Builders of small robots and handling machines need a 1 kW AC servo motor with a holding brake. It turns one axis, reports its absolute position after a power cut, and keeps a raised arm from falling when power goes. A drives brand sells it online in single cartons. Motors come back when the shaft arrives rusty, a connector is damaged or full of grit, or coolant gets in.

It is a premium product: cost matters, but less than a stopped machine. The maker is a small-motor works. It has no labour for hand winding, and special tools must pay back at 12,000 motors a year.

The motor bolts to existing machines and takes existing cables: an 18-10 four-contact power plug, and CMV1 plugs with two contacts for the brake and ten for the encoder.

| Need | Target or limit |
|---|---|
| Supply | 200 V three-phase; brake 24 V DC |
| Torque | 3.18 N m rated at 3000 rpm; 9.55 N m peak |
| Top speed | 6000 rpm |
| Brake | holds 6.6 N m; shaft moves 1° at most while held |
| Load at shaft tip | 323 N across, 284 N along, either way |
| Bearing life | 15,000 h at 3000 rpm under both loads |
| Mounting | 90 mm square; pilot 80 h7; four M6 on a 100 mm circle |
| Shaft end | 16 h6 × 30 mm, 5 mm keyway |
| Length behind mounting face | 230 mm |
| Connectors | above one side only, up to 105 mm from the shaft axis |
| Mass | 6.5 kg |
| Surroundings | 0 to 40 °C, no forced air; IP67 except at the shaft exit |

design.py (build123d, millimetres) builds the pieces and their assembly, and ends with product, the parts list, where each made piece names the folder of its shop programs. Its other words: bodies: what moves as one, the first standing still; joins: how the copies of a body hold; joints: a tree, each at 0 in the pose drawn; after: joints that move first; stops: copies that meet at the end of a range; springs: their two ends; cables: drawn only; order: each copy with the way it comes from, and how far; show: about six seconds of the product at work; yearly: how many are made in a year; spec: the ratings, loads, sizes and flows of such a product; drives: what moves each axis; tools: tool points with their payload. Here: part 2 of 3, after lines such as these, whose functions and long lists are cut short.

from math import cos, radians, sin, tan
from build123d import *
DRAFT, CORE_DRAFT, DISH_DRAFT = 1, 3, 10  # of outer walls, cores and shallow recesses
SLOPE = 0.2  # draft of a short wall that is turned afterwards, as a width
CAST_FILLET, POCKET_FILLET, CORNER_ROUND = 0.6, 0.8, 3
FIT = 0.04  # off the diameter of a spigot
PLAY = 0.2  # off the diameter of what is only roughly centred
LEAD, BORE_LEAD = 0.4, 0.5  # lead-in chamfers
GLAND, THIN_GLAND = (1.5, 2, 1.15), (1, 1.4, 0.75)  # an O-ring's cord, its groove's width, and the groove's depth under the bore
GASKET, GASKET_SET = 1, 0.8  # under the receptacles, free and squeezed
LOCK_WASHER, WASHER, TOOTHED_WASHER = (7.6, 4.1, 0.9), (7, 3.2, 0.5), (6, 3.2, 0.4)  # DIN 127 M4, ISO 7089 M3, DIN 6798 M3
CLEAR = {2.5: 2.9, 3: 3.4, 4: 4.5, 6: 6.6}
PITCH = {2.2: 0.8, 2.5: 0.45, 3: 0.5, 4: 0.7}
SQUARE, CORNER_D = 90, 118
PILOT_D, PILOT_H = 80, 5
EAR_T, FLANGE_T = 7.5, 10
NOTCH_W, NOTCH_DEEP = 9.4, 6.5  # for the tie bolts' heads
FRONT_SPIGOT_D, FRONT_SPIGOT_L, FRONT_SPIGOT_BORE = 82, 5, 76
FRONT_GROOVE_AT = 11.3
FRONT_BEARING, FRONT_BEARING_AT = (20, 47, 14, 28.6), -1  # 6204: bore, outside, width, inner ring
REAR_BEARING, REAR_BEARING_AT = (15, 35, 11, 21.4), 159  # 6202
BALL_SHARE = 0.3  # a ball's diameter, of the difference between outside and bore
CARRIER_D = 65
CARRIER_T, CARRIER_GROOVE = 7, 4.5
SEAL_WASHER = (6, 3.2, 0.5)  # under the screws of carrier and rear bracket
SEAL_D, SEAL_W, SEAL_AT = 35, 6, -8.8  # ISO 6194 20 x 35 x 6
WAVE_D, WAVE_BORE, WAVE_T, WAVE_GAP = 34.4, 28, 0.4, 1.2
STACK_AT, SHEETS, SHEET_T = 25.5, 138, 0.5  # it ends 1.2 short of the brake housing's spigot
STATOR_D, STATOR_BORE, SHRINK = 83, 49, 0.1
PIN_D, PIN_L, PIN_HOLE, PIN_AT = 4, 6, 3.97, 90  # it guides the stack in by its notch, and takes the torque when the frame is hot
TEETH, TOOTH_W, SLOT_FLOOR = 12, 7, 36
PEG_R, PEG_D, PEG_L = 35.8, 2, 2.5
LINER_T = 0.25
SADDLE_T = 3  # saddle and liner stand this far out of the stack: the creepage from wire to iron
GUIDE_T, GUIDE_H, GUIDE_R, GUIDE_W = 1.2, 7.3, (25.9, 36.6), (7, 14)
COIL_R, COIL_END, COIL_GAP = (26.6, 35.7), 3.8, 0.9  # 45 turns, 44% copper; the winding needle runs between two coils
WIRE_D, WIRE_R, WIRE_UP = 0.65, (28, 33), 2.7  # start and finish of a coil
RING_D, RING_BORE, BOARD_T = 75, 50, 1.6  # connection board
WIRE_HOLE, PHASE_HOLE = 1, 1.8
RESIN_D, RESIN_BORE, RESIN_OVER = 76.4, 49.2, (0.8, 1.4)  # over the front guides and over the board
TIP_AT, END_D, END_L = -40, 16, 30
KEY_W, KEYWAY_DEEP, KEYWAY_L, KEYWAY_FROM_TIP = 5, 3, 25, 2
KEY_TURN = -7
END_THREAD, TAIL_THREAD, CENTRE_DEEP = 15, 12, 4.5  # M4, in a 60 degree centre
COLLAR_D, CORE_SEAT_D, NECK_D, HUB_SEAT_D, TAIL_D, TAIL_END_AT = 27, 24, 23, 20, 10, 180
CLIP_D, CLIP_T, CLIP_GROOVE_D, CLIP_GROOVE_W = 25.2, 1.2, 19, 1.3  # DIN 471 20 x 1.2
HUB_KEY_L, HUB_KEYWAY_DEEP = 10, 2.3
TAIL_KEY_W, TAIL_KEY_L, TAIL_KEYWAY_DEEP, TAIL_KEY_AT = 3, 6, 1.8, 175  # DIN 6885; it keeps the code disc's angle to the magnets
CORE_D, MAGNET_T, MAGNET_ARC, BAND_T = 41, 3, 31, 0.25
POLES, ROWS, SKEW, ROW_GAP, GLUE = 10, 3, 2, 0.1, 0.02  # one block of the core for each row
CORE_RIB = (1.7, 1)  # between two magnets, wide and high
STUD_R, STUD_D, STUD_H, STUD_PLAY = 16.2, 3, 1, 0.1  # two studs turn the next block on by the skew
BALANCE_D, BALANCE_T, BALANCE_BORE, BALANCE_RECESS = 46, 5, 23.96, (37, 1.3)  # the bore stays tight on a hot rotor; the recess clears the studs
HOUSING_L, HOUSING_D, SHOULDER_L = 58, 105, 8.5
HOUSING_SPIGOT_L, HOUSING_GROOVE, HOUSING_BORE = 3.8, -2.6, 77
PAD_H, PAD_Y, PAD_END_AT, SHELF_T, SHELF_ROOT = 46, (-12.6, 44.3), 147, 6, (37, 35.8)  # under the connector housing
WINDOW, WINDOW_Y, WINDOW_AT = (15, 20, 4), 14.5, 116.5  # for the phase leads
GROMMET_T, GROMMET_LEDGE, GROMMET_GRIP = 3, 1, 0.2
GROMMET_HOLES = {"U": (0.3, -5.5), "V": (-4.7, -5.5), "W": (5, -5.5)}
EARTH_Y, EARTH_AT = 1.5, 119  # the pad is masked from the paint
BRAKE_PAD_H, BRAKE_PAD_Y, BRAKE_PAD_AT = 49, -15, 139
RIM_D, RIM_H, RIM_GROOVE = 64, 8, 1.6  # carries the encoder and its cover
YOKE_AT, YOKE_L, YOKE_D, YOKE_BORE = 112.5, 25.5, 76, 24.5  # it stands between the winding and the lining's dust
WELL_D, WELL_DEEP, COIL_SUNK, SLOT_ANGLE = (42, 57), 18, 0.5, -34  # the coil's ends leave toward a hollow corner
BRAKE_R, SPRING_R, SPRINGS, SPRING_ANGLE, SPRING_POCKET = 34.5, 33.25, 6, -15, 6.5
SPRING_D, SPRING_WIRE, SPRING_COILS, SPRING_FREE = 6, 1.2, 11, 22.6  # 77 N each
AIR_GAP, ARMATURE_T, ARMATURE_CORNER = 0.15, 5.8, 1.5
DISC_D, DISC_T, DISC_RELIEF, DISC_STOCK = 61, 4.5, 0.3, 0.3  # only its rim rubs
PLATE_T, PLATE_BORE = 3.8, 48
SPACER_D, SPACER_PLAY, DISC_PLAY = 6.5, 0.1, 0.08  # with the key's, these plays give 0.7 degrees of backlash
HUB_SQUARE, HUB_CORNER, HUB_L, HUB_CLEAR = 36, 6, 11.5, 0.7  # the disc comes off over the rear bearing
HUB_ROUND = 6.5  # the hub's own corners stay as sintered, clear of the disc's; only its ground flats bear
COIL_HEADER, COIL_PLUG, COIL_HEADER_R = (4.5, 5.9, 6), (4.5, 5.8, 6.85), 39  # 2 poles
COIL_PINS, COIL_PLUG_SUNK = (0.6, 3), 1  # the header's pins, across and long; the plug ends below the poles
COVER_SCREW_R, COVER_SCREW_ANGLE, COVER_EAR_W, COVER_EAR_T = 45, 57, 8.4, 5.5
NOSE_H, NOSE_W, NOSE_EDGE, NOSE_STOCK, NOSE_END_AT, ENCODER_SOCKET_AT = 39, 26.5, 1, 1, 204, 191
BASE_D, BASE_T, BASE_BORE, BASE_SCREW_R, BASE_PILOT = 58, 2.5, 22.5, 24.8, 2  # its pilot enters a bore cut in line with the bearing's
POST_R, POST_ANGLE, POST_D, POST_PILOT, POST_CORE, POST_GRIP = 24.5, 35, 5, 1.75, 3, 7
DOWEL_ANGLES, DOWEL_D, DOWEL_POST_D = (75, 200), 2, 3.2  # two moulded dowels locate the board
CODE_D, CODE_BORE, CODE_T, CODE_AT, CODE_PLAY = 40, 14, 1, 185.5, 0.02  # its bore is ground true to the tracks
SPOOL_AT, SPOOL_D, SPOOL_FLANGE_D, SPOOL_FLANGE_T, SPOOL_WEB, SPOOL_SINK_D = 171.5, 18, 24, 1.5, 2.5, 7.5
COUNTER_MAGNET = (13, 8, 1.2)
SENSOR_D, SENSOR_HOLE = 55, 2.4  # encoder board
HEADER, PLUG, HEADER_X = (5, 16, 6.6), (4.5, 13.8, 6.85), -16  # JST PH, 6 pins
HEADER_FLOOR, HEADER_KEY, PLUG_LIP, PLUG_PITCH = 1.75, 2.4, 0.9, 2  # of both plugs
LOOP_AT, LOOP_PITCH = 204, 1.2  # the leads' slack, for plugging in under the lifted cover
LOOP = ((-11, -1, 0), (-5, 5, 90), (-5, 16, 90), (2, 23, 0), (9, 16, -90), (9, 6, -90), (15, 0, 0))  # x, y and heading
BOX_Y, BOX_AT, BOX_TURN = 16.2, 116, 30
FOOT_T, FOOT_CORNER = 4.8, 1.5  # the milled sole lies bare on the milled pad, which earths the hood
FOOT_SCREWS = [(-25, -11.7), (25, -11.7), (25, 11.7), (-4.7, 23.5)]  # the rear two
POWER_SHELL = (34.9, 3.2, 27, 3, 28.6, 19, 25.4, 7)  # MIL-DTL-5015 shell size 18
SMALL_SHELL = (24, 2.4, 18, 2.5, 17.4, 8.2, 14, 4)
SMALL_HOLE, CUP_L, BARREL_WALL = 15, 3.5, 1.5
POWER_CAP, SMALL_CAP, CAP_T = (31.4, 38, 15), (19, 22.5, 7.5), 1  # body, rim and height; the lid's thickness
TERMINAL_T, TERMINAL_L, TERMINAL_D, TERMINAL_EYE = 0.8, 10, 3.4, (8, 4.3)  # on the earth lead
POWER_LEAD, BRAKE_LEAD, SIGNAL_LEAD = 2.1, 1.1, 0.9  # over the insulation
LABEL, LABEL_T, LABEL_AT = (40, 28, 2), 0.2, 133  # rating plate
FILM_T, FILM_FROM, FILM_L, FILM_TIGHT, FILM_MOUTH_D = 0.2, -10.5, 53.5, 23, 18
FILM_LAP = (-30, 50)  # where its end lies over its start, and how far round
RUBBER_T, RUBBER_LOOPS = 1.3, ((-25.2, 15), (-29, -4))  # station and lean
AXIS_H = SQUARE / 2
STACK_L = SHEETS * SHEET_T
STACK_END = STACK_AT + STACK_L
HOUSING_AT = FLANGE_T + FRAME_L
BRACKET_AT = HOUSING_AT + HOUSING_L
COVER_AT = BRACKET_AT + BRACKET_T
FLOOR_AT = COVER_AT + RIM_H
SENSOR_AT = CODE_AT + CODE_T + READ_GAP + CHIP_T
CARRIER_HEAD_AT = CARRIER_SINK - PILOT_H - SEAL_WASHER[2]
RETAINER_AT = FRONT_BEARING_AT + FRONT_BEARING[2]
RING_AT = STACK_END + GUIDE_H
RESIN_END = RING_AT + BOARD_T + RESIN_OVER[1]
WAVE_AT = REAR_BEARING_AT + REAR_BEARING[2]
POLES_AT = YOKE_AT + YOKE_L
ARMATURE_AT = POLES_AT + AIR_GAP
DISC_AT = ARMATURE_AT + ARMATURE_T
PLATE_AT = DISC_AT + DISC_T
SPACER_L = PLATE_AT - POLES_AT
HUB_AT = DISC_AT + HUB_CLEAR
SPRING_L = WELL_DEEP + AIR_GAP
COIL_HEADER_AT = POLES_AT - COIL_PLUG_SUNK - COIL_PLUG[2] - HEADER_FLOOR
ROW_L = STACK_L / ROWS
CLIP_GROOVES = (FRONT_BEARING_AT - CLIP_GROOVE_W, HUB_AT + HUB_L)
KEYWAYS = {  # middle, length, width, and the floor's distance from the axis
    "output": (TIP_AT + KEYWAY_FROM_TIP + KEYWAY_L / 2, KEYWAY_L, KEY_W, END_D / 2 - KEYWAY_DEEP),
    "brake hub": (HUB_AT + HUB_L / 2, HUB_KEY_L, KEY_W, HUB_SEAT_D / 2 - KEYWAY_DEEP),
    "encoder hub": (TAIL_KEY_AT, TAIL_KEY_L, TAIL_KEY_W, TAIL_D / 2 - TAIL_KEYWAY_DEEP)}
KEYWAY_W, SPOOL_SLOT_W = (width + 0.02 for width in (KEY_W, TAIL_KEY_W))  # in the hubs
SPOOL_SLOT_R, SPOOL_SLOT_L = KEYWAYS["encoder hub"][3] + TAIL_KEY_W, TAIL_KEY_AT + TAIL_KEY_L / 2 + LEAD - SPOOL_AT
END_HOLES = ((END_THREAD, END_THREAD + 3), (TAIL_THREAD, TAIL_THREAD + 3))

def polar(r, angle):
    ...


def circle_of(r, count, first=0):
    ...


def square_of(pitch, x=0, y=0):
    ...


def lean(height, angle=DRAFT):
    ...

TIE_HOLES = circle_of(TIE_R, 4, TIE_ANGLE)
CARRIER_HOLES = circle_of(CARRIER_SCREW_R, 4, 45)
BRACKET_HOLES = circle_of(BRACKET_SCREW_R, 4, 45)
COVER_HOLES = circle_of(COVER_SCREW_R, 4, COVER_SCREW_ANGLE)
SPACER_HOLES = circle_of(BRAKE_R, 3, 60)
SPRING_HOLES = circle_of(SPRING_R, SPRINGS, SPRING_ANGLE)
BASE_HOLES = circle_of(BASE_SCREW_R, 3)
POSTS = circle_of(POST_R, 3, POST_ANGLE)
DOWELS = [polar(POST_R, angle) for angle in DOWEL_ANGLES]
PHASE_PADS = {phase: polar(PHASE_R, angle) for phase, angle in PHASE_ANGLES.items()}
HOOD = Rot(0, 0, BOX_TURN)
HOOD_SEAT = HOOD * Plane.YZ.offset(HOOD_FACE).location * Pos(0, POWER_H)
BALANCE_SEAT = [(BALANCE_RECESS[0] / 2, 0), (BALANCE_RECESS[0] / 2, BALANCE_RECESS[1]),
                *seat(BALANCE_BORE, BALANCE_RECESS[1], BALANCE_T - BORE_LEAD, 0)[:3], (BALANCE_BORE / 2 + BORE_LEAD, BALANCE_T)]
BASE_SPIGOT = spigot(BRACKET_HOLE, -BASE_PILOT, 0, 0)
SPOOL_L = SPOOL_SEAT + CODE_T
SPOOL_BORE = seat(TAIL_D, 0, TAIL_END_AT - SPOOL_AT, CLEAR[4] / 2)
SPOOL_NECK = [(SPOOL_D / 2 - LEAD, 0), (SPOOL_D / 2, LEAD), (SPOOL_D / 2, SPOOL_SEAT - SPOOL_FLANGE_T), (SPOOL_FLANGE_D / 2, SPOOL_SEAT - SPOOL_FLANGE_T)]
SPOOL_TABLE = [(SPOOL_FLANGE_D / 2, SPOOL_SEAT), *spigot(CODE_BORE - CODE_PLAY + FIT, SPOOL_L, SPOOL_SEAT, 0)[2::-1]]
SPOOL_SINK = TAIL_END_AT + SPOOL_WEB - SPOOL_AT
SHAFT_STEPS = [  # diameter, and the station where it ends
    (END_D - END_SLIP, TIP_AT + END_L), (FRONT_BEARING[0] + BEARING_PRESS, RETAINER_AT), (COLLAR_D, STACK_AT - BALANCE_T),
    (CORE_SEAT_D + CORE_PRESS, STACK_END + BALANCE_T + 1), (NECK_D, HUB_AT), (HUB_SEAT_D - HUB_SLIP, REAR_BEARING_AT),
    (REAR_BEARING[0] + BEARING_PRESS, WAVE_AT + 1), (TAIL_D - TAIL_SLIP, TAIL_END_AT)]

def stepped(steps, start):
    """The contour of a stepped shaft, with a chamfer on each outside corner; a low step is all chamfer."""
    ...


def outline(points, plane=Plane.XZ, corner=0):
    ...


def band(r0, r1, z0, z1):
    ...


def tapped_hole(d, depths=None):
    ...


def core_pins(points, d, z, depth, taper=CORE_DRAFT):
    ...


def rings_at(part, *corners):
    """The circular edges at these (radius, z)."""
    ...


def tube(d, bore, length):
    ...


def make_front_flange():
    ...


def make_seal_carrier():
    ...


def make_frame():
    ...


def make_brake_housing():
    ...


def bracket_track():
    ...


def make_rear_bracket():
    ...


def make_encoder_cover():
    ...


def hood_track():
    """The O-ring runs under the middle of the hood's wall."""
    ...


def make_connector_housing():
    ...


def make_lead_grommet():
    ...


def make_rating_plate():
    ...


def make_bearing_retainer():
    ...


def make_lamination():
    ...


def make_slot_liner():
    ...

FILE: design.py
def make_tooth_insulator():
    inner, outer = COIL_R
    with BuildPart() as insulator:
        with BuildSketch():  # the saddle, over which the wire bends
            with Locations(((inner + outer) / 2, 0)):
                Rectangle(outer - inner + GUIDE_T, TOOTH_W)
        extrude(amount=SADDLE_T, taper=DRAFT)
        with BuildSketch():  # inner and outer coil guide
            for x, width in zip(GUIDE_R, GUIDE_W):
                with Locations((x, 0)):
                    Rectangle(GUIDE_T, width)
        extrude(amount=GUIDE_H, taper=DRAFT)
        with BuildSketch():
            with Locations((PEG_R, 0)):
                Circle((PEG_D - FIT) / 2)
        extrude(amount=-PEG_L, taper=DRAFT)
    return insulator.part


def make_coil():  # the turns are drawn as one body
    window, long = TOOTH_W + 2 * LINER_T, STACK_L + 2 * SADDLE_T
    with BuildPart() as coil:
        for x in COIL_R:
            with BuildSketch(Plane.YZ.offset(x)):
                RectangleRounded(2 * (lean(x, 180 / TEETH) - COIL_GAP), long + 2 * COIL_END, COIL_END)
        loft()
        Box(STATOR_D, window, long, mode=Mode.SUBTRACT)
        with BuildSketch(Plane.XY.offset(long / 2 + COIL_END)):
            with Locations(*[(r, 0) for r in WIRE_R]):
                Circle(WIRE_D / 2)
        extrude(amount=WIRE_UP)
    return coil.part


def make_connection_board():
    with BuildPart() as board:
        add(tube(RING_D, RING_BORE, BOARD_T))
        with Locations(*[point for r in WIRE_R for point in circle_of(r, TEETH)]):
            Hole(WIRE_HOLE / 2)
        with Locations(*PHASE_PADS.values()):
            Hole(PHASE_HOLE / 2)
    return board.part


def make_encapsulation():
    """Resin round both ends of the winding and the board, and between the coils. It is drawn a hair clear of the coils and their guides"""
    bore, rim, half = RESIN_BORE / 2, RESIN_D / 2, 180 / TEETH
    inner, floor, outer = GUIDE_R[0] - GUIDE_T / 2, SLOT_FLOOR - LINER_T, GUIDE_R[1] + GUIDE_T / 2
    flank = [(x, lean(x, half) - COIL_GAP + GLUE) for x in (inner, floor)]
    tooth = [*flank, (floor, GUIDE_W[1] / 2 + GLUE), (outer + PLAY / 2, GUIDE_W[1] / 2 + GLUE)]
    with BuildPart() as resin:
        revolve(band(bore, rim, STACK_AT - GUIDE_H - RESIN_OVER[0], STACK_AT), Axis.Z)
        revolve(band(bore, rim, STACK_END, RESIN_END), Axis.Z)
        with BuildSketch(Plane.XY.offset(STACK_AT)):
            with PolarLocations(inner, TEETH, half):
                Rectangle(floor - inner + 1, 2 * COIL_GAP, align=(Align.MIN, Align.CENTER))
        extrude(amount=STACK_L)
        with BuildSketch(Plane.XY.offset(STACK_AT - GUIDE_H)):
            with PolarLocations(0, TEETH):
                add(outline([*tooth, *((x, -y) for x, y in reversed(tooth))], Plane.XY))
        extrude(amount=STACK_L + 2 * GUIDE_H, mode=Mode.SUBTRACT)
        with Locations((0, 0, STACK_AT - SADDLE_T)), PolarLocations(0, TEETH):
            add(make_slot_liner(), mode=Mode.SUBTRACT)
        revolve(band(RING_BORE / 2, RING_D / 2, RING_AT, RING_AT + BOARD_T), Axis.Z, mode=Mode.SUBTRACT)
        with BuildSketch(Plane.XY.offset(RING_AT + BOARD_T)):
            with Locations(*[point for r in WIRE_R for point in circle_of(r, TEETH)]):
                Circle(WIRE_HOLE / 2)
        extrude(amount=SADDLE_T + COIL_END + WIRE_UP - GUIDE_H - BOARD_T, mode=Mode.SUBTRACT)
        with BuildSketch(Plane.XY.offset(RING_AT + BOARD_T)):
            with Locations(*PHASE_PADS.values()):
                Circle((POWER_LEAD + PLAY) / 2)
        extrude(amount=RESIN_OVER[1], mode=Mode.SUBTRACT)
    return resin.part


# ================================================================ rotor
def make_shaft():
    with BuildPart() as shaft:
        revolve(outline([(0, TIP_AT), *stepped(SHAFT_STEPS, TIP_AT), (0, TAIL_END_AT)]), Axis.Z)
        for z in CLIP_GROOVES:
            revolve(band(CLIP_GROOVE_D / 2, COLLAR_D / 2, z, z + CLIP_GROOVE_W), Axis.Z, mode=Mode.SUBTRACT)
        for z, length, width, floor in KEYWAYS.values():
            with BuildSketch(Plane.YZ.offset(floor)):
                with Locations((0, z)):
                    SlotOverall(length, width, rotation=90)
            extrude(amount=width, mode=Mode.SUBTRACT)
        for end, depths in zip((Pos(0, 0, TIP_AT) * Rot(180, 0, 0), Pos(0, 0, TAIL_END_AT)), END_HOLES):
            with Locations(end):
                add(tapped_hole(4, depths), mode=Mode.SUBTRACT)
                Cone(0, lean(CENTRE_DEEP, 30), CENTRE_DEEP, align=(Align.CENTER, Align.CENTER, Align.MAX), mode=Mode.SUBTRACT)
    return shaft.part


def keyway(bore):
    with BuildSketch() as sketch:
        Rectangle(bore / 2 + HUB_KEYWAY_DEEP, KEYWAY_W, align=(Align.MIN, Align.CENTER))
    return sketch.sketch


def core_section(z=0.0):
    width, height = CORE_RIB
    with BuildSketch(Plane.XY.offset(z)) as section:
        Circle(CORE_D / 2)
        with PolarLocations(CORE_D / 2, POLES, (MAGNET_ARC + 360 / POLES) / 2):
            RectangleRounded(2 * height, width, LEAD)
    return section.sketch


def make_rotor_core():
    """One of three blocks. Its ribs space the magnets, and its studs enter the pits of the next block."""
    with BuildPart() as core:
        extrude(core_section(), amount=ROW_L)
        Hole(CORE_SEAT_D / 2)
        chamfer(rings_at(core, (CORE_SEAT_D / 2, 0), (CORE_SEAT_D / 2, ROW_L)), BORE_LEAD)
        add(core_pins(circle_of(STUD_R, 2, SKEW), STUD_D, ROW_L, STUD_H, DISH_DRAFT))
        add(core_pins(circle_of(STUD_R, 2), STUD_D + STUD_PLAY, 0, STUD_H + PLAY, DISH_DRAFT), mode=Mode.SUBTRACT)
    return core.part


def make_balance_ring():
    """Of brass, which carries no flux. The balancing machine drills its outer face as each rotor needs; a hole of 4 x 3 takes off 6 g mm."""
    rim = BALANCE_D / 2
    with BuildPart() as ring:
        revolve(outline([*BALANCE_SEAT, (rim - LEAD, BALANCE_T), (rim, BALANCE_T - LEAD), (rim, LEAD), (rim - LEAD, 0)]), Axis.Z)
    return ring.part


def make_magnet():
    with BuildPart() as magnet:
        revolve(band(CORE_D / 2 + GLUE, CORE_D / 2 + MAGNET_T, ROW_GAP / 2, ROW_L - ROW_GAP / 2), Axis.Z, MAGNET_ARC)
    return magnet.part


def make_banding():
    return tube(CORE_D + 2 * (MAGNET_T + BAND_T), CORE_D + 2 * MAGNET_T, STACK_L)


# ================================================================ brake
def yoke_well(z=0.0):
    with BuildSketch(Plane.XY.offset(z)) as well:
        Circle(WELL_D[1] / 2)
        with PolarLocations(0, 1, SLOT_ANGLE):
            Rectangle(YOKE_D, COIL_HEADER[1] + 2 * GLUE, align=(Align.MIN, Align.CENTER))
        Circle(WELL_D[0] / 2, mode=Mode.SUBTRACT)
        Circle(YOKE_D / 2, mode=Mode.INTERSECT)
    return well.sketch


def make_brake_yoke():
    with BuildPart() as yoke:
        add(tube(YOKE_D, YOKE_BORE, YOKE_L))
        with BuildSketch(Plane.XY.offset(YOKE_L)):
            add(yoke_well())
            with Locations(*SPRING_HOLES):
                Circle(SPRING_POCKET / 2)
        extrude(amount=-WELL_DEEP, mode=Mode.SUBTRACT)
        with Locations(*SPACER_HOLES):
            Hole(CLEAR[3] / 2)
    return yoke.part


def make_brake_coil():  # the turns are drawn as one body
    return tube(WELL_D[1] - PLAY, WELL_D[0] + PLAY, WELL_DEEP - COIL_SUNK)


def make_brake_armature():
    with BuildPart() as armature:
        with BuildSketch() as plan:
            Circle(YOKE_D / 2)
            with PolarLocations(0, 3, 60):
                SlotCenterPoint((YOKE_D / 2 + SPACER_D, 0), (BRAKE_R, 0), SPACER_D + SPACER_PLAY, mode=Mode.SUBTRACT)
            fillet([v for v in plan.vertices() if v.X < YOKE_D / 2 - 1 and Vector(v).length > YOKE_D / 2 - 0.1], ARMATURE_CORNER)
            Circle(YOKE_BORE / 2, mode=Mode.SUBTRACT)
        extrude(amount=ARMATURE_T)
    return armature.part


def make_brake_plate():
    with BuildPart() as plate:
        add(tube(YOKE_D, PLATE_BORE, PLATE_T))
        with Locations(*SPACER_HOLES):
            Hole(CLEAR[3] / 2)
    return plate.part


def hub_square(play=0.0, z=0.0, corner=HUB_CORNER):
    with BuildSketch(Plane.XY.offset(z)) as square:
        RectangleRounded(HUB_SQUARE + play, HUB_SQUARE + play, corner + play / 2, rotation=45)
    return square.sketch


def friction_disc_pressing():
    middle, half, rim, inner = DISC_T / 2, DISC_T / 2 + DISC_STOCK, DISC_D / 2, PLATE_BORE / 2
    side = [(rim - lean(half), half), (inner + DISC_STOCK, half), (inner - DISC_RELIEF, middle - DISC_RELIEF), (0, middle - DISC_RELIEF)]
    with BuildPart() as pressing:
        revolve(outline([*((r, middle - z) for r, z in reversed(side)), (rim, middle), *((r, middle + z) for r, z in side)]), Axis.Z)
        extrude(hub_square(-2 * DISC_STOCK, middle), amount=half, both=True, taper=-DRAFT, mode=Mode.SUBTRACT)
    return pressing.part


def make_friction_disc():
    with BuildPart() as disc:
        add(friction_disc_pressing())
        revolve(band(0, DISC_D, 0, DISC_T), Axis.Z, mode=Mode.INTERSECT)
        extrude(hub_square(DISC_PLAY), amount=DISC_T, mode=Mode.SUBTRACT)
    return disc.part


def make_brake_hub():
    with BuildPart() as hub:
        extrude(hub_square(corner=HUB_ROUND), amount=HUB_L - BORE_LEAD)
        extrude(hub_square(-2 * PLAY, HUB_L - BORE_LEAD, HUB_ROUND), amount=BORE_LEAD, taper=45)  # lead-in for the disc, with a land for the punch
        Hole(HUB_SEAT_D / 2)
        chamfer(rings_at(hub, (HUB_SEAT_D / 2, 0), (HUB_SEAT_D / 2, HUB_L)), BORE_LEAD)
        extrude(keyway(HUB_SEAT_D), amount=HUB_L, mode=Mode.SUBTRACT)
    return hub.part


def make_brake_spacer():
    return tube(SPACER_D, CLEAR[3], SPACER_L)


def make_brake_spring():
    return tube(SPRING_D, SPRING_D - 2 * SPRING_WIRE, SPRING_L)


# ================================================================ encoder
def make_encoder_frame():
    post_h = SENSOR_AT - FLOOR_AT
    with BuildPart() as frame:
        with BuildSketch():
            Circle(BASE_D / 2)
        extrude(amount=BASE_T, taper=DRAFT)
        with BuildSketch(Plane.XY.offset(post_h)):
            with Locations(*POSTS):
                Circle(POST_D / 2)
            with Locations(*DOWELS):
                Circle(DOWEL_POST_D / 2)
        extrude(amount=1 - post_h, taper=-DRAFT)
        fillet([edge for wire in frame.faces().filter_by(Plane.XY).sort_by(Axis.Z)[1].inner_wires() for edge in wire.edges()], POCKET_FILLET)
        revolve(outline([(0, -BASE_PILOT), *BASE_SPIGOT]), Axis.Z)
        with Locations(*[(x, y, post_h) for x, y in DOWELS]):
            Cylinder((DOWEL_D - FIT) / 2, BOARD_T + LEAD, align=(Align.CENTER, Align.CENTER, Align.MIN))
        chamfer(frame.edges().filter_by(GeomType.CIRCLE).group_by(Axis.Z)[-1], LEAD)
        with BuildSketch(Plane.XY.offset(-BASE_PILOT)):
            Circle(BASE_BORE / 2)
        extrude(amount=BASE_PILOT + BASE_T, taper=DRAFT, mode=Mode.SUBTRACT)
        with BuildSketch():
            with Locations(*BASE_HOLES):
                Circle(CLEAR[3] / 2)
        extrude(amount=BASE_T, taper=-DRAFT, mode=Mode.SUBTRACT)
        # the posts are cored from both ends
        with BuildSketch():
            with Locations(*POSTS):
                Circle(POST_CORE / 2)
        extrude(amount=post_h - POST_GRIP, taper=DRAFT, mode=Mode.SUBTRACT)
        with BuildSketch(Plane.XY.offset(post_h - POST_GRIP)):
            with Locations(*POSTS):
                Circle(POST_PILOT / 2)
        extrude(amount=POST_GRIP, taper=-DRAFT / 2, mode=Mode.SUBTRACT)
    return frame.part


def make_encoder_hub():
    with BuildPart() as hub:
        revolve(outline([*SPOOL_NECK, *SPOOL_TABLE, (SPOOL_SINK_D / 2, SPOOL_L), (SPOOL_SINK_D / 2, SPOOL_SINK), (CLEAR[4] / 2, SPOOL_SINK),
                         *SPOOL_BORE[::-1]]), Axis.Z)
        with BuildSketch():  # the keyway, milled in from the mouth
            SlotCenterPoint((SPOOL_SLOT_R / 2, 0), (SPOOL_SLOT_R, 0), SPOOL_SLOT_W)
        extrude(amount=SPOOL_SLOT_L, mode=Mode.SUBTRACT)
    return hub.part


def make_encoder_board():
    with BuildPart() as board:
        with BuildSketch():
            Circle(SENSOR_D / 2)
            with Locations(*POSTS):
                Circle(SENSOR_HOLE / 2, mode=Mode.SUBTRACT)
            with Locations(*DOWELS):
                Circle(DOWEL_D / 2, mode=Mode.SUBTRACT)
        extrude(amount=BOARD_T)
    return board.part


# ================================================================ bought parts
def shank(d, length):
    """With its chamfered tip."""
    return [(0, -length), (d / 2 - PITCH[d] * 0.7, -length), (d / 2, PITCH[d] * 0.7 - length), (d / 2, 0)]


def make_cap_screw(d, length):
    head, key = {3: (5.5, 2.5), 4: (7, 3)}[d]  # ISO 4762
    with BuildPart() as screw:
        revolve(outline([*shank(d, length), (head / 2, 0), (head / 2, 0.9 * d), (head / 2 - 0.1 * d, d), (0, d)]), Axis.Z)
        with BuildSketch(Plane.XY.offset(d)):
            RegularPolygon(key / 2, 6, major_radius=False)
        extrude(amount=-0.55 * d, mode=Mode.SUBTRACT)
    return screw.part


def make_pan_screw(d, length):
    head, high = {2.2: (4, 1.6), 2.5: (5, 2.1), 3: (5.6, 2.4), 4: (8, 3.1)}[d]  # ISO 7045
    with BuildPart() as screw:
        revolve(outline([*shank(d, length), (head / 2, 0), (head / 2, high), (0, high)]), Axis.Z)
        fillet(screw.faces().sort_by(Axis.Z)[-1].edges(), high / 2)
        with BuildSketch(Plane.XY.offset(high)):
            with PolarLocations(0, 2, 0, 180):
                Rectangle(head / 2, d / 5)
        extrude(amount=-0.55 * high, mode=Mode.SUBTRACT)
    return screw.part


def make_dowel():
    with BuildPart() as dowel:
        Cylinder(PIN_D / 2, PIN_L, align=(Align.CENTER, Align.CENTER, Align.MIN))
        chamfer(dowel.edges().filter_by(GeomType.CIRCLE), LEAD)
    return dowel.part


def ball_track(bore, outside, play=0.0):
    with BuildPart() as track:
        Torus((bore + outside) / 4, (BALL_SHARE * (outside - bore) + play) / 2)
    return track.part


def make_inner_ring(bore, outside, width, ring):
    with BuildPart() as inner:
        add(tube(ring, bore, width))
        chamfer(rings_at(inner, (bore / 2, 0), (bore / 2, width)), BORE_LEAD)
        with Locations((0, 0, width / 2)):
            add(ball_track(bore, outside, FIT), mode=Mode.SUBTRACT)
    return inner.part


def make_outer_ring(bore, outside, width, ring):
    """With its seals, and its balls drawn as one ring"""
    with BuildPart() as outer:
        add(tube(outside, ring + 3 * PLAY, width))
        chamfer(rings_at(outer, (outside / 2, 0), (outside / 2, width)), BORE_LEAD)
        with Locations((0, 0, width / 2)):
            add(ball_track(bore, outside))
    return outer.part


def make_oil_seal():
    lip, r = FRONT_BEARING[0] / 2, SEAL_D / 2
    with BuildPart() as seal:
        case = [(r - 3, 4.4), (r - 2.8, 0), (r, 0), (r, SEAL_W - 0.6), (r - 0.6, SEAL_W)]
        sealing_lip = [(lip + 1, SEAL_W), (lip + 1, 3.5), (lip, 1.6), (lip + 0.7, 0.5), (lip + 2.5, 0.5), (lip + 2.7, 4.4)]
        revolve(outline([*case, *sealing_lip]), Axis.Z)
    return seal.part


def make_o_ring(seat_d, sizes=GLAND):
    """Stretched into its groove."""
    cord, _, deep = sizes
    with BuildPart() as ring:
        Torus((seat_d - deep) / 2, cord / 2)
    return ring.part


def make_face_ring(track):
    """An O-ring as it lies in a face's groove."""
    path = track.face().outer_wire()
    with BuildPart() as ring:
        with BuildSketch(Plane(path @ 0, z_dir=path % 0)):
            Circle(GLAND[0] / 2)
        sweep(path=path)
    return ring.part


def make_circlip():
    with BuildPart() as clip:
        with BuildSketch():
            with Locations((0.4, 0)):
                Circle(CLIP_D / 2 - 0.9)
            with Locations(*[polar(CLIP_D / 2 - 1, 180 + side * 14) for side in (1, -1)]):
                Circle(2)
                Circle(0.8, mode=Mode.SUBTRACT)
            Circle(CLIP_GROOVE_D / 2, mode=Mode.SUBTRACT)
            Rectangle(CLIP_D, 1.8, align=(Align.MAX, Align.CENTER), mode=Mode.SUBTRACT)
        extrude(amount=CLIP_T)
    return clip.part


def make_key(length, width):
    with BuildPart() as key:
        with BuildSketch(Plane.YZ):
            SlotOverall(length - 0.1, width, rotation=90)
        extrude(amount=width)
    return key.part


def make_wave_washer():
    rise = WAVE_GAP - WAVE_T + 0.2  # drawn a little into what it presses
    with BuildPart() as washer:
        with BuildSketch(Plane.XZ):
            with BuildLine():
                wave = [(k * WAVE_D / 15, rise * (1 + cos(k * radians(48))) / 2 - 0.1) for k in range(-8, 9)]
                under, over = Spline(*wave), Spline(*[(x, z + WAVE_T) for x, z in wave])
                Line(under @ 0, over @ 0)
                Line(under @ 1, over @ 1)
            make_face()
        extrude(amount=WAVE_D, both=True)
        revolve(band(WAVE_BORE / 2, WAVE_D / 2, -1, WAVE_GAP + 1), Axis.Z, mode=Mode.INTERSECT)
    return washer.part


def flange_plan(shell, hole=0):
    with BuildSketch() as plan:
        RectangleRounded(shell[0], shell[0], (shell[0] - shell[2]) / 2)
        with Locations(*square_of(shell[2])):
            Circle(CLEAR[shell[3]] / 2, mode=Mode.SUBTRACT)
        if hole:
            Circle(hole / 2, mode=Mode.SUBTRACT)
    return plan.sketch


def make_receptacle(shell, pins, pin_d):
    _, thick, _, _, barrel, front, rear_d, rear = shell
    with BuildPart() as receptacle:
        extrude(flange_plan(shell), amount=thick)
        revolve(band(0, rear_d / 2, -rear, 0), Axis.Z)
        revolve(band(barrel / 2 - BARREL_WALL, barrel / 2, thick, thick + front), Axis.Z)
        with Locations((0, barrel / 2 - BARREL_WALL, thick + front / 2)):  # polarising key
            Box(BARREL_WALL, BARREL_WALL, front)
        with BuildSketch(Plane.XY.offset(-rear - CUP_L)):  # contacts with their solder cups
            with Locations(*pins):
                Circle(pin_d / 2)
        extrude(amount=CUP_L + rear + thick + 0.75 * front)
    return receptacle.part


def make_flange_gasket(shell):
    with BuildPart() as gasket:
        extrude(flange_plan(shell, shell[6] + 3 * PLAY), amount=GASKET)
    return gasket.part


def make_dust_cap(shell, cap):
    (body, rim, high), bore = cap, shell[4] - FIT
    with BuildPart() as dust_cap:
        revolve(outline([(bore / 2, CAP_T - high), (body / 2 - SLOPE, CAP_T - high), (body / 2 + SLOPE, 0), (bore / 2, 0)]), Axis.Z)
        revolve(band(0, rim / 2, 0, CAP_T), Axis.Z)
    return dust_cap.part


def make_film():
    with BuildPart() as film:
        inside = [(END_D / 2, 0), (END_D / 2, -FILM_TIGHT), (FILM_MOUTH_D / 2, -FILM_L)]
        for layers, (start, turn) in ((1, (0, 360)), (2, FILM_LAP)):
            revolve(outline([*inside, *((r + layers * FILM_T, z) for r, z in reversed(inside))], Plane.XZ.rotated((0, 0, start))), Axis.Z, turn)
    return film.part


def make_rubber_band():
    r = END_D / 2 + FILM_T - FIT / 2
    with BuildPart() as rubber:
        for z, tilt in RUBBER_LOOPS:
            with Locations(Pos(0, 0, z) * Rot(tilt, 0, 0)):
                Box(2 * END_D, 2 * END_D, RUBBER_T)
        revolve(band(r, r + RUBBER_T, TIP_AT, 0), Axis.Z, mode=Mode.INTERSECT)
    return rubber.part


def make_header(size, plug_size, pins=None):
    on_floor = (Align.CENTER, Align.CENTER, Align.MIN)
    with BuildPart() as header:
        Box(*size, align=on_floor)
        with Locations((0, 0, HEADER_FLOOR)):
            Box(plug_size[0] - PLUG_LIP, plug_size[1] - PLUG_LIP, size[2], align=on_floor, mode=Mode.SUBTRACT)
        with Locations((size[0] / 2, 0, HEADER_FLOOR)):  # slot for the plug's key
            Box(2, HEADER_KEY, size[2], align=on_floor, mode=Mode.SUBTRACT)
        if pins:
            with GridLocations(0, PLUG_PITCH, 1, 2):
                Cylinder(pins[0] / 2, pins[1], align=(Align.CENTER, Align.CENTER, Align.MAX))
    return header.part


def make_plug(size, header_size):
    with BuildPart() as plug:
        Box(size[0] - PLUG_LIP + FIT, size[1] - PLUG_LIP + FIT, size[2], align=(Align.CENTER, Align.CENTER, Align.MIN))
        Box(size[0] / 2, HEADER_KEY - PLAY, size[2], align=(Align.MIN, Align.CENTER, Align.MIN))
        with Locations((0, 0, size[2])):
            Box(*size[:2], size[2] + HEADER_FLOOR - header_size[2], align=(Align.CENTER, Align.CENTER, Align.MAX))
    return plug.part


def make_earth_terminal():
    with BuildPart() as terminal:
        with BuildSketch():
            Circle(TERMINAL_EYE[0] / 2)
            Rectangle(TERMINAL_L - 1, TERMINAL_D, align=(Align.MAX, Align.CENTER))
            Circle(TERMINAL_EYE[1] / 2, mode=Mode.SUBTRACT)
        extrude(amount=TERMINAL_T)
        with BuildSketch(Plane.YZ.offset(-TERMINAL_L)):  # the crimp barrel
            with Locations((0, TERMINAL_D / 2)):
                Circle(TERMINAL_D / 2 - 0.05)
        extrude(amount=TERMINAL_L / 2)
    return terminal.part


# ================================================================ places
MOTOR = Plane((0, 0, AXIS_H), x_dir=(0, 0, 1), z_dir=(0, 1, 0)).location
FLIP = Rot(180, 0, 0)
BOX = Pos(BOX_Y, BOX_AT, AXIS_H + PAD_H)
GROMMET = Pos(WINDOW_Y, WINDOW_AT, AXIS_H + PAD_H - GROMMET_T)
POWER_SEAT = BOX * HOOD_SEAT
BRAKE_SEAT = Pos(BRAKE_PAD_Y, BRAKE_PAD_AT, AXIS_H + BRAKE_PAD_H)
ENCODER_SEAT = Pos(0, ENCODER_SOCKET_AT, AXIS_H + NOSE_H)
EARTH = Pos(EARTH_Y, EARTH_AT, AXIS_H + PAD_H) * Rot(0, 0, BOX_TURN + 90)
LABEL_SEAT = Pos(SQUARE / 2 - lean(LABEL_AT - HOUSING_AT - SHOULDER_L), LABEL_AT, AXIS_H) * Rot(0, 0, DRAFT) * Plane.YZ.location
SQUEEZED, LIFTED = Pos(0, 0, (GASKET_SET - GASKET) / 2), Pos(0, 0, GASKET_SET)
POWER_PINS = dict(zip("ADCB", square_of(9)))  # MIL-STD-1651 insert 18-10: A to D run clockwise from the key, seen on the pins
BRAKE_PINS = [(0, -1.6), (0, 1.6)]
ENCODER_PINS = [(2.4 * (k - (count - 1) / 2), 2.6 * row) for row, count in ((1, 3), (0, 4), (-1, 3)) for k in range(count)]
TOOTH_ANGLES = [k * 360 / TEETH for k in range(TEETH)]


def at(station, turn=0, x=0, y=0):
    return MOTOR * Rot(0, 0, turn) * Pos(x, y, station)


def flange_screws(seat_place, shell, washer=0.0):
    return [seat_place * Pos(x, y, GASKET_SET + shell[1] + washer) for x, y in square_of(shell[2])]


def key_seat(name):
    station, _, _, floor = KEYWAYS[name]
    return at(station, KEY_TURN, floor)


def magnet_angle(row, pole=0):
    return KEY_TURN + row * SKEW + pole * 360 / POLES


def cap_on(seat_place, shell):
    return seat_place * Pos(0, 0, GASKET_SET + shell[1] + shell[5])


if __name__ == "__main__":
    lamination, liner, insulator, coil, magnet = make_lamination(), make_slot_liner(), make_tooth_insulator(), make_coil(), make_magnet()
    spacer, spring, circlip = make_brake_spacer(), make_brake_spring(), make_circlip()
    core, balance_ring = make_rotor_core(), make_balance_ring()
    tie_bolt = make_cap_screw(4, 100)
    housing_screw, bracket_screw, carrier_screw, brake_screw = (make_cap_screw(3, length) for length in (10, 14, 18, 45))
    power_screw, small_screw, frame_screw, board_screw = (make_pan_screw(*size) for size in ((3, 10), (2.5, 8), (3, 8), (2.2, 6.5)))
    lock_washer, washer, seal_washer, toothed_washer = (tube(*size) for size in (LOCK_WASHER, WASHER, SEAL_WASHER, TOOTHED_WASHER))
    small_gasket, small_cap = make_flange_gasket(SMALL_SHELL), make_dust_cap(SMALL_SHELL, SMALL_CAP)

    assembly = Compound(children=[
        at(FLANGE_T) * make_frame(),  # Frame-1
        at(0) * make_front_flange(),  # Front flange-1
        at(-PILOT_H) * make_seal_carrier(),  # Seal carrier-1
        at(SEAL_AT) * make_oil_seal(),  # Oil seal-1
        at(RETAINER_AT) * make_bearing_retainer(),  # Bearing retainer-1
        at(CARRIER_GROOVE - PILOT_H + THIN_GLAND[1] / 2) * make_o_ring(CARRIER_D, THIN_GLAND),  # Carrier O-ring-1
        *[at(CARRIER_HEAD_AT, 0, *hole) * FLIP * carrier_screw for hole in CARRIER_HOLES],  # Carrier screw
        *[at(CARRIER_HEAD_AT, 0, *hole) * seal_washer for hole in CARRIER_HOLES],  # Sealing washer
        *[at(NOTCH_DEEP - LOCK_WASHER[2], 0, *hole) * FLIP * tie_bolt for hole in TIE_HOLES],  # Tie bolt
        *[at(NOTCH_DEEP - LOCK_WASHER[2], 0, *hole) * lock_washer for hole in TIE_HOLES],  # Lock washer
        at(FRONT_GROOVE_AT + GLAND[1] / 2) * make_o_ring(FRONT_SPIGOT_D),  # Flange O-ring-1
        at(FRONT_BEARING_AT) * make_outer_ring(*FRONT_BEARING),  # Front bearing outer-1
        at(FRONT_BEARING_AT) * make_inner_ring(*FRONT_BEARING),  # Front bearing inner-1
        *[at(STACK_AT + k * SHEET_T) * lamination for k in range(SHEETS)],  # Lamination
        *[at(STACK_AT - SADDLE_T, turn) * liner for turn in TOOTH_ANGLES],  # Slot liner
        *[at(z, turn) * way * insulator for z, way in ((STACK_AT, FLIP), (STACK_END, Rot())) for turn in TOOTH_ANGLES],  # Tooth insulator
        *[at(STACK_AT + STACK_L / 2, turn) * coil for turn in TOOTH_ANGLES],  # Coil
        Pos(0, PIN_AT) * make_dowel(),  # Stator pin-1
        at(RING_AT) * make_connection_board(),  # Connection board-1
        at(0) * make_encapsulation(),  # Encapsulation-1
        at(0, KEY_TURN) * make_shaft(),  # Shaft-1
        *[at(STACK_AT + row * ROW_L, magnet_angle(row)) * core for row in range(ROWS)],  # Rotor core
        *[at(z) * way * balance_ring for z, way in ((STACK_AT, FLIP), (STACK_END, Rot()))],  # Balance ring
        *[at(STACK_AT + row * ROW_L, magnet_angle(row, pole)) * magnet for row in range(ROWS) for pole in range(POLES)],  # Magnet
        at(STACK_AT) * make_banding(),  # Banding-1
        *[at(z, KEY_TURN) * circlip for z in (FRONT_BEARING_AT - CLIP_T, HUB_AT + HUB_L)],  # Circlip
        at(HOUSING_AT) * make_brake_housing(),  # Brake housing-1
        at(HOUSING_AT + HOUSING_GROOVE + GLAND[1] / 2) * make_o_ring(STATOR_D),  # Housing O-ring-1
        key_seat("brake hub") * make_key(HUB_KEY_L, KEY_W),  # Hub key-1
        at(HUB_AT, KEY_TURN) * make_brake_hub(),  # Brake hub-1
        at(DISC_AT, KEY_TURN) * make_friction_disc(),  # Friction disc-1
        at(PLATE_AT) * make_brake_plate(),  # Brake plate-1
        at(ARMATURE_AT) * make_brake_armature(),  # Brake armature-1
        at(YOKE_AT) * make_brake_yoke(),  # Brake yoke-1
        at(POLES_AT - WELL_DEEP) * make_brake_coil(),  # Brake coil-1
        at(COIL_HEADER_AT, SLOT_ANGLE, COIL_HEADER_R) * make_header(COIL_HEADER, COIL_PLUG, COIL_PINS),  # Brake header-1
        at(COIL_HEADER_AT + HEADER_FLOOR, SLOT_ANGLE, COIL_HEADER_R) * make_plug(COIL_PLUG, COIL_HEADER),  # Brake plug-1
        *[at(POLES_AT - WELL_DEEP, 0, *hole) * spring for hole in SPRING_HOLES],  # Brake spring
        *[at(POLES_AT, 0, *hole) * spacer for hole in SPACER_HOLES],  # Brake spacer
        *[at(PLATE_AT + PLATE_T, 0, *hole) * brake_screw for hole in SPACER_HOLES],  # Brake screw
        at(BRACKET_AT) * make_rear_bracket(),  # Rear bracket-1
        at(BRACKET_AT + GLAND[2] / 2) * make_face_ring(bracket_track()),  # Bracket O-ring-1
        *[at(COVER_AT, 0, *hole) * seal_washer for hole in BRACKET_HOLES],  # Sealing washer
        *[at(COVER_AT + SEAL_WASHER[2], 0, *hole) * bracket_screw for hole in BRACKET_HOLES],  # Bracket screw
        at(REAR_BEARING_AT) * make_outer_ring(*REAR_BEARING),  # Rear bearing outer-1
        at(REAR_BEARING_AT) * make_inner_ring(*REAR_BEARING),  # Rear bearing inner-1
        at(WAVE_AT) * make_wave_washer(),  # Wave washer-1
        at(FLOOR_AT) * make_encoder_frame(),  # Encoder frame-1
        *[at(FLOOR_AT + BASE_T, 0, *hole) * frame_screw for hole in BASE_HOLES],  # Encoder screw
        key_seat("encoder hub") * make_key(TAIL_KEY_L, TAIL_KEY_W),  # Encoder key-1
        at(SPOOL_AT, KEY_TURN) * make_encoder_hub(),  # Encoder hub-1
        at(CODE_AT) * tube(CODE_D, CODE_BORE, CODE_T),  # Code disc-1
        at(SPOOL_AT + SPOOL_L) * tube(*COUNTER_MAGNET),  # Counter magnet-1
        at(SPOOL_AT + SPOOL_SINK) * make_cap_screw(4, 12),  # Hub screw-1
        at(SENSOR_AT) * make_encoder_board(),  # Encoder board-1
        *[at(SENSOR_AT + BOARD_T, 0, *post) * board_screw for post in POSTS],  # Board screw
        at(SENSOR_AT + BOARD_T, 0, HEADER_X) * make_header(HEADER, PLUG),  # Board header-1
        at(SENSOR_AT + BOARD_T + HEADER_FLOOR, 0, HEADER_X) * make_plug(PLUG, HEADER),  # Encoder plug-1
        at(COVER_AT) * make_encoder_cover(),  # Encoder cover-1
        at(COVER_AT + RIM_GROOVE + GLAND[1] / 2) * make_o_ring(RIM_D),  # Cover O-ring-1
        *[at(COVER_AT + COVER_EAR_T, 0, *hole) * housing_screw for hole in COVER_HOLES],  # Housing screw
        GROMMET * make_lead_grommet(),  # Lead grommet-1
        BOX * make_connector_housing(),  # Connector housing-1
        BOX * Pos(0, 0, -GLAND[2] / 2) * make_face_ring(hood_track()),  # Hood O-ring-1
        *[BOX * Pos(*hole, FOOT_T + WASHER[2]) * housing_screw for hole in FOOT_SCREWS],  # Housing screw
        *[BOX * Pos(*hole, FOOT_T) * washer for hole in FOOT_SCREWS],  # Washer
        EARTH * make_earth_terminal(),  # Earth terminal-1
        EARTH * Pos(0, 0, TERMINAL_T) * lock_washer,  # Lock washer-5
        EARTH * Pos(0, 0, TERMINAL_T + LOCK_WASHER[2]) * make_pan_screw(4, 8),  # Earth screw-1
        POWER_SEAT * LIFTED * make_receptacle(POWER_SHELL, POWER_PINS.values(), 2.4),  # Power receptacle-1
        BRAKE_SEAT * LIFTED * make_receptacle(SMALL_SHELL, BRAKE_PINS, 1.6),  # Brake receptacle-1
        ENCODER_SEAT * LIFTED * make_receptacle(SMALL_SHELL, ENCODER_PINS, 1),  # Encoder receptacle-1
        POWER_SEAT * SQUEEZED * make_flange_gasket(POWER_SHELL),  # Power gasket-1
        *[place * SQUEEZED * small_gasket for place in (BRAKE_SEAT, ENCODER_SEAT)],  # Small gasket
        *[place * toothed_washer for place in flange_screws(POWER_SEAT, POWER_SHELL)],  # Toothed washer
        *[place * power_screw for place in flange_screws(POWER_SEAT, POWER_SHELL, TOOTHED_WASHER[2])],  # Power screw
        *[place * small_screw for place in flange_screws(BRAKE_SEAT, SMALL_SHELL) + flange_screws(ENCODER_SEAT, SMALL_SHELL)],  # Small screw
        cap_on(POWER_SEAT, POWER_SHELL) * make_dust_cap(POWER_SHELL, POWER_CAP),  # Power cap-1
        *[cap_on(place, SMALL_SHELL) * small_cap for place in (BRAKE_SEAT, ENCODER_SEAT)],  # Small cap
        LABEL_SEAT * make_rating_plate(),  # Rating plate-1
        at(FILM_FROM) * make_film(),  # Shaft film-1
        at(0) * make_rubber_band(),  # Rubber band-1
    ])


# ================================================================ product
FRONT, REAR, RIGHT, UP, DOWN = [0, -1, 0], [0, 1, 0], [1, 0, 0], [0, 0, 1], [0, 0, -1]
OUT, ACROSS = [*polar(1, BOX_TURN), 0], [*polar(1, BOX_TURN - 90), 0]  # the way the power receptacle points, and square to it
PAINT = "black paint"


def spot(place):
    return [round(v, 2) for v in place.position]


def radial(angle):
    up, right = polar(1, angle)
    return [right, 0, up]


def copies(name, last, first=1):
    return [f"{name}-{k}" for k in range(first, last + 1)]


def put(names, way, travel):
    return {"put": [names] if isinstance(names, str) else names, "from": way, "travel": travel}


def in_place(name, how="wound"):
    return {"put": [name], "in_place": how}


def made(name, material, finish):
    return {name: {"folder": name.lower().replace(" ", "_"), "material": material, "finish": finish}}


def bought(name, what, material, finish, grams, **more):
    return {name: {"bought": what, "material": material, "finish": finish, "grams": grams, **more}}


def lead(d, colour, *stops):
    return {"d": d, "finish": f"{colour} plastic", "through": [["stator", point, way] for point, way in stops]}


def cup(seat_place, shell, pin):
    return spot(seat_place * Pos(*pin, GASKET_SET - shell[7] - CUP_L))


def in_hood(pin, rise, crest):
    """A bow toward the hood's back, long enough to solder the receptacle outside."""
    return (spot(BOX * HOOD * Pos(rise)), UP), (spot(BOX * HOOD * Pos(crest)), OUT), (cup(POWER_SEAT, POWER_SHELL, POWER_PINS[pin]), OUT)


def phase_lead(colour, phase, below, above):
    pad = [(spot(at(station, 0, *PHASE_PADS[phase])), REAR) for station in (RING_AT + BOARD_T, RESIN_END - LEAD)]
    grommet = [(spot(GROMMET * Pos(*GROMMET_HOLES[phase], z)), UP) for z in (0, GROMMET_T)]
    return lead(POWER_LEAD, colour, *pad, *below, *grommet, *above)


def coil_lead(side):
    """An end of the brake coil, through the yoke's slot to a pin of the header."""
    pin_at, y = COIL_HEADER_AT - COIL_PINS[1], side * PLUG_PITCH / 2
    stops = ((pin_at - 3, WELL_D[1] / 2 - PLAY / 2, radial(SLOT_ANGLE)), (pin_at - 3, COIL_HEADER_R - 3, radial(SLOT_ANGLE)), (pin_at, COIL_HEADER_R, REAR))
    return lead(COIL_PINS[0], "yellow", *((spot(at(station, SLOT_ANGLE, r, y)), way) for station, r, way in stops))


def brake_lead(pin, side, *loop):
    """From the plug round a loop in the housing's hollow corner, as (station, up, right, way), to the receptacle."""
    plug = spot(at(POLES_AT - COIL_PLUG_SUNK, SLOT_ANGLE, COIL_HEADER_R, side * PLUG_PITCH / 2))
    return lead(BRAKE_LEAD, "yellow", (plug, REAR), *((spot(at(station, 0, up, right)), way) for station, up, right, way in loop),
                (cup(BRAKE_SEAT, SMALL_SHELL, pin), UP))


def encoder_lead(colour, k, pin):
    loop = [(spot(at(LOOP_AT, 0, x, y) * Rot(0, 0, heading) * Pos(0, (k - 2) * LOOP_PITCH)), radial(heading)) for x, y, heading in LOOP]
    return lead(SIGNAL_LEAD, colour, (spot(at(PLUG_AT, 0, HEADER_X, (k - 2.5) * PLUG_PITCH)), REAR), *loop,
                (cup(ENCODER_SEAT, SMALL_SHELL, ENCODER_PINS[pin]), UP))


TURN_AT = WINDOW_AT + GROMMET_HOLES["U"][1]  # where the phase leads have turned out of the board's way
PLUG_AT = SENSOR_AT + BOARD_T + HEADER_FLOOR + PLUG[2]

product = {
    "name": "AC servo motor with brake, 1 kW",
    "yearly": 12000,
    "pieces": {
        **made("Frame", "aluminium 6063-T6", PAINT),
        **made("Front flange", "aluminium A380", "aluminium"),
        **made("Seal carrier", "aluminium A380", "aluminium"),
        **made("Bearing retainer", "steel C45", "zinc steel"),
        **made("Brake housing", "aluminium A380", PAINT),
        **made("Rear bracket", "aluminium A380", PAINT),
        **made("Encoder cover", "aluminium A380", PAINT),
        **made("Connector housing", "aluminium A380", PAINT),
        **made("Lead grommet", "rubber NBR", "black rubber"),
        **made("Rating plate", "PET", "#c8c8c8 plastic"),
        **made("Lamination", "electrical steel M400-50A", "steel"),
        **made("Tooth insulator", "PBT-GF30 V0", "white plastic"),
        **made("Connection board", "FR4", "green plastic"),
        **made("Shaft", "steel C45", "steel"),
        **made("Rotor core", "sintered steel", "steel"),
        **made("Balance ring", "brass C360", "brass"),
        **made("Brake yoke", "sintered steel", "blackened steel"),
        **made("Brake armature", "sintered steel", "steel"),
        **made("Brake plate", "mild steel S235", "steel"),
        **made("Brake hub", "sintered steel", "steel"),
        **made("Brake spacer", "sintered steel", "steel"),
        **made("Brake spring", "spring steel", "steel"),
        **made("Friction disc", "bakelite", "brown plastic"),
        **made("Encoder frame", "PPS-GF40", "black plastic"),
        **made("Encoder hub", "aluminium 6061-T6", "aluminium"),
        **made("Encoder board", "FR4", "green plastic"),
        **bought("Coil", "enamelled copper wire 0.65 mm, class 155, 45 turns, 0.41 ohm", "copper", "copper", 23.4),
        **bought("Encapsulation", "filled epoxy potting resin, class 155", "epoxy resin", "#303030 plastic", 60),
        **bought("Slot liner", "aramid insulating paper 0.25 mm", "paper", "#e8dfc0 plastic", 0.6),
        **bought("Magnet", "NdFeB N42SH arc magnet R23.5 x R20.5 x 23", "NdFeB", "nickel", 6.1),
        **bought("Banding", "aramid banding tape 0.25 mm, wetted with epoxy", "aramid fabric", "#c9a227 plastic", 3.5, flexible=True),
        # wound on a former and bonded, then potted in the yoke
        **bought("Brake coil", "enamelled copper wire 0.29 mm, 1210 turns, 49 ohm, 24 V 11.7 W", "copper", "copper", 110),
        **bought("Brake header", "keyed header, 2 poles at 2 mm, 3 A, 125 C", "PA6-GF30", "white plastic", 0.2),
        **bought("Brake plug", "keyed crimp plug, 2 poles at 2 mm, 3 A, 125 C", "PA6-GF30", "white plastic", 0.15),
        **bought("Bracket O-ring", "O-ring 94 x 1.5 NBR", "rubber NBR", "black rubber", 0.65),
        **bought("Hood O-ring", "O-ring 39 x 1.5 NBR", "rubber NBR", "black rubber", 0.27),
        **bought("Oil seal", "oil seal 20 x 35 x 6 NBR", "rubber NBR", "#2a2220 rubber", 6),
        **bought("Wave washer", "wave spring washer 34.4 x 28 x 0.4, 3 high when free, 100 N as fitted", "spring steel", "blackened steel", 1, flexible=True),
        **bought("Circlip", "circlip DIN 471 20 x 1.2", "spring steel", "blackened steel", 1.4, flexible=True),
        **bought("Encoder key", "parallel key DIN 6885 A 3 x 3 x 6", "steel", "steel", 0.4),
        **bought("Hub key", "parallel key DIN 6885 A 5 x 5 x 10", "steel", "steel", 1.7),
        **bought("Lock washer", "spring lock washer DIN 127 M4", "spring steel", "zinc steel", 0.2),
        # its teeth bite through the receptacle's finish, which earths the shell
        **bought("Toothed washer", "serrated lock washer DIN 6798 A M3", "spring steel", "zinc steel", 0.06),
        **bought("Sealing washer", "soft aluminium sealing washer 3.2 x 6 x 0.5", "aluminium", "aluminium", 0.03),
        **bought("Code disc", "reflective chrome-on-glass absolute code disc 40 x 14 x 1", "glass", "clear", 2.8),
        **bought("Counter magnet", "two-pole ring magnet 13 x 8 x 1.2", "NdFeB", "nickel", 0.7),
        **bought("Board header", "JST B6B-PH-SM4 header", "PA6", "white plastic", 0.4),
        **bought("Encoder plug", "JST PHR-6 plug", "PA6", "white plastic", 0.3),
        **bought("Earth terminal", "crimp ring terminal 1.25-4", "copper", "tin", 0.7),
        **bought("Power receptacle", "receptacle MS3102A18-10P, 4 pins, 23 A 500 V", "aluminium", PAINT, 32),
        **bought("Brake receptacle", "receptacle CMV1-R2P, 2 pins, 5 A", "zinc", "nickel", 14),
        **bought("Encoder receptacle", "receptacle CMV1-R10P, 10 pins", "zinc", "nickel", 15),
        **bought("Power gasket", "flange gasket MS52000-6 for shell size 18", "rubber NBR", "black rubber", 0.8),
        **bought("Small gasket", "flange gasket for a CMV1 receptacle", "rubber NBR", "black rubber", 0.4),
        **bought("Power cap", "push-on dust cap for shell size 18", "LDPE", "#dcdcdc plastic", 2.8),
        **bought("Small cap", "push-on dust cap for a CMV1 receptacle", "LDPE", "#e2e0d8 plastic", 0.7),
        **bought("Shaft film", "anti-rust wrapping film 0.2 mm", "LDPE", "clear", 0.6, flexible=True),
        **bought("Rubber band", "rubber band, two turns", "rubber NR", "#e0a060 rubber", 0.2),
        **{f"{place} bearing {ring}": {"bought": f"BEARING {number}"} for place, number in (("Front", 6204), ("Rear", 6202)) for ring in ("outer", "inner")},
        **{f"{place} O-ring": {"bought": f"ORING {d - 2 * cord:g}x{cord}"} for place, d, (cord, _, _) in
           (("Carrier", CARRIER_D, THIN_GLAND), ("Flange", FRONT_SPIGOT_D, GLAND), ("Housing", STATOR_D, GLAND), ("Cover", RIM_D, GLAND))},
        # socket screws are class 12.9; those without a lock washer are set with threadlocker, which is not listed as a join
        "Tie bolt": {"bought": "ISO4762 M4x100", "finish": "zinc steel"},
        "Carrier screw": {"bought": "ISO4762 M3x18", "finish": "zinc steel"},
        "Brake screw": {"bought": "ISO4762 M3x45"},
        "Bracket screw": {"bought": "ISO4762 M3x14", "finish": "zinc steel"},
        "Hub screw": {"bought": "ISO4762 M4x12"},
        "Housing screw": {"bought": "ISO4762 M3x10", "finish": "zinc steel"},
        "Encoder screw": {"bought": "ISO7045 M3x8"},
        "Earth screw": {"bought": "ISO7045 M4x8"},
        "Power screw": {"bought": "ISO7045 M3x10"},
        "Small screw": {"bought": "ISO7045 M2.5x8"},
        "Board screw": {"bought": "TAPPING 2.2x6.5"},
        "Washer": {"bought": "ISO7089 M3"},
        "Stator pin": {"bought": f"ISO2338 {PIN_D}x{PIN_L}"},
    },
    "bodies": {
        "stator": ["Frame-1"],
        # the friction disc turns with the hub, but floats along it
        "rotor": ["Shaft-1", *copies("Rotor core", ROWS), *copies("Balance ring", 2), *copies("Magnet", POLES * ROWS), "Banding-1",
                  "Front bearing inner-1", "Rear bearing inner-1", *copies("Circlip", 2), "Hub key-1", "Brake hub-1", "Friction disc-1",
                  "Encoder key-1", "Encoder hub-1", "Code disc-1", "Counter magnet-1", "Hub screw-1", "Shaft film-1", "Rubber band-1"],
        "armature": ["Brake armature-1"],
    },
    "joins": [
        *[[f"Lamination-{k}", f"Lamination-{k + 1}", "crimp"] for k in range(1, SHEETS)],  # interlocked in the die
        *[[sheet, "Frame-1", "press"] for sheet in copies("Lamination", SHEETS, 3)],  # the frame is shrunk on; two sheets lie in its undercut
        ["Stator pin-1", "Frame-1", "press"],
        *[[f"Coil-{k + 1}", f"Tooth insulator-{k + 1 + end}", "tie"] for k in range(TEETH) for end in (0, TEETH)],
        *[[name, "Encapsulation-1", "glue"] for name in (*copies("Slot liner", TEETH), *copies("Coil", TEETH), "Connection board-1")],
        *[[name, "Connection board-1", "solder"] for name in copies("Coil", TEETH)],
        *[[name, f"Rotor core-{k // POLES + 1}", "glue"] for k, name in enumerate(copies("Magnet", POLES * ROWS))],
        *[["Banding-1", name, "glue"] for name in copies("Magnet", POLES * ROWS)],
        *[[name, "Shaft-1", "press"] for name in (*copies("Rotor core", ROWS), *copies("Balance ring", 2), "Front bearing inner-1", "Rear bearing inner-1")],
        *[[name, "Shaft-1", "snap"] for name in copies("Circlip", 2)],
        ["Oil seal-1", "Seal carrier-1", "press"],
        ["Lead grommet-1", "Brake housing-1", "press"],
        ["Brake coil-1", "Brake yoke-1", "glue"],
        ["Brake header-1", "Brake yoke-1", "glue"],  # potted with the coil
        ["Brake plug-1", "Brake header-1", "press"],  # its friction lock
        ["Code disc-1", "Encoder hub-1", "glue"],
        ["Counter magnet-1", "Encoder hub-1", "glue"],
        ["Board header-1", "Encoder board-1", "solder"],
        ["Encoder plug-1", "Board header-1", "press"],  # its friction lock
        ["Rating plate-1", "Brake housing-1", "glue"],
        ["Power cap-1", "Power receptacle-1", "press"],  # the three caps are pushed on by hand, and pull off
        ["Small cap-1", "Brake receptacle-1", "press"],
        ["Small cap-2", "Encoder receptacle-1", "press"],
        ["Shaft film-1", "Shaft-1", "linked"],  # only rolled round it, as packing
        ["Rubber band-1", "Shaft film-1", "tie"],
    ],
    "joints": [
        {"name": "brake", "type": "slide", "on": "stator", "moves": "armature", "at": spot(at(ARMATURE_AT)), "axis": FRONT, "range": [0, AIR_GAP]},
        {"name": "shaft", "type": "hinge", "on": "stator", "moves": "rotor", "at": spot(at(0)), "axis": REAR, "after": {"brake": AIR_GAP}},
    ],
    "stops": [
        {"joint": "brake", "at": 0, "between": ["Brake armature-1", "Friction disc-1"]},
        {"joint": "brake", "at": AIR_GAP, "between": ["Brake armature-1", "Brake yoke-1"]},
    ],
    "springs": [
        {"copy": f"Brake spring-{k + 1}", "from": ["stator", spot(at(POLES_AT - WELL_DEEP, 0, *hole))], "to": ["armature", spot(at(ARMATURE_AT, 0, *hole))]}
        for k, hole in enumerate(SPRING_HOLES)
    ],
    "drives": [
        {"joint": "shaft", "by": ["Coil-1", "Magnet-1"], "rated": 3.18, "peak": 9.55, "speed": 6000 * 6, "brake": True},
    ],
    "tools": [{"on": "Shaft-1", "at": spot(at(TIP_AT)), "payload_kg": 33}],  # it lifts nothing: this is the 323 N that may pull across the tip
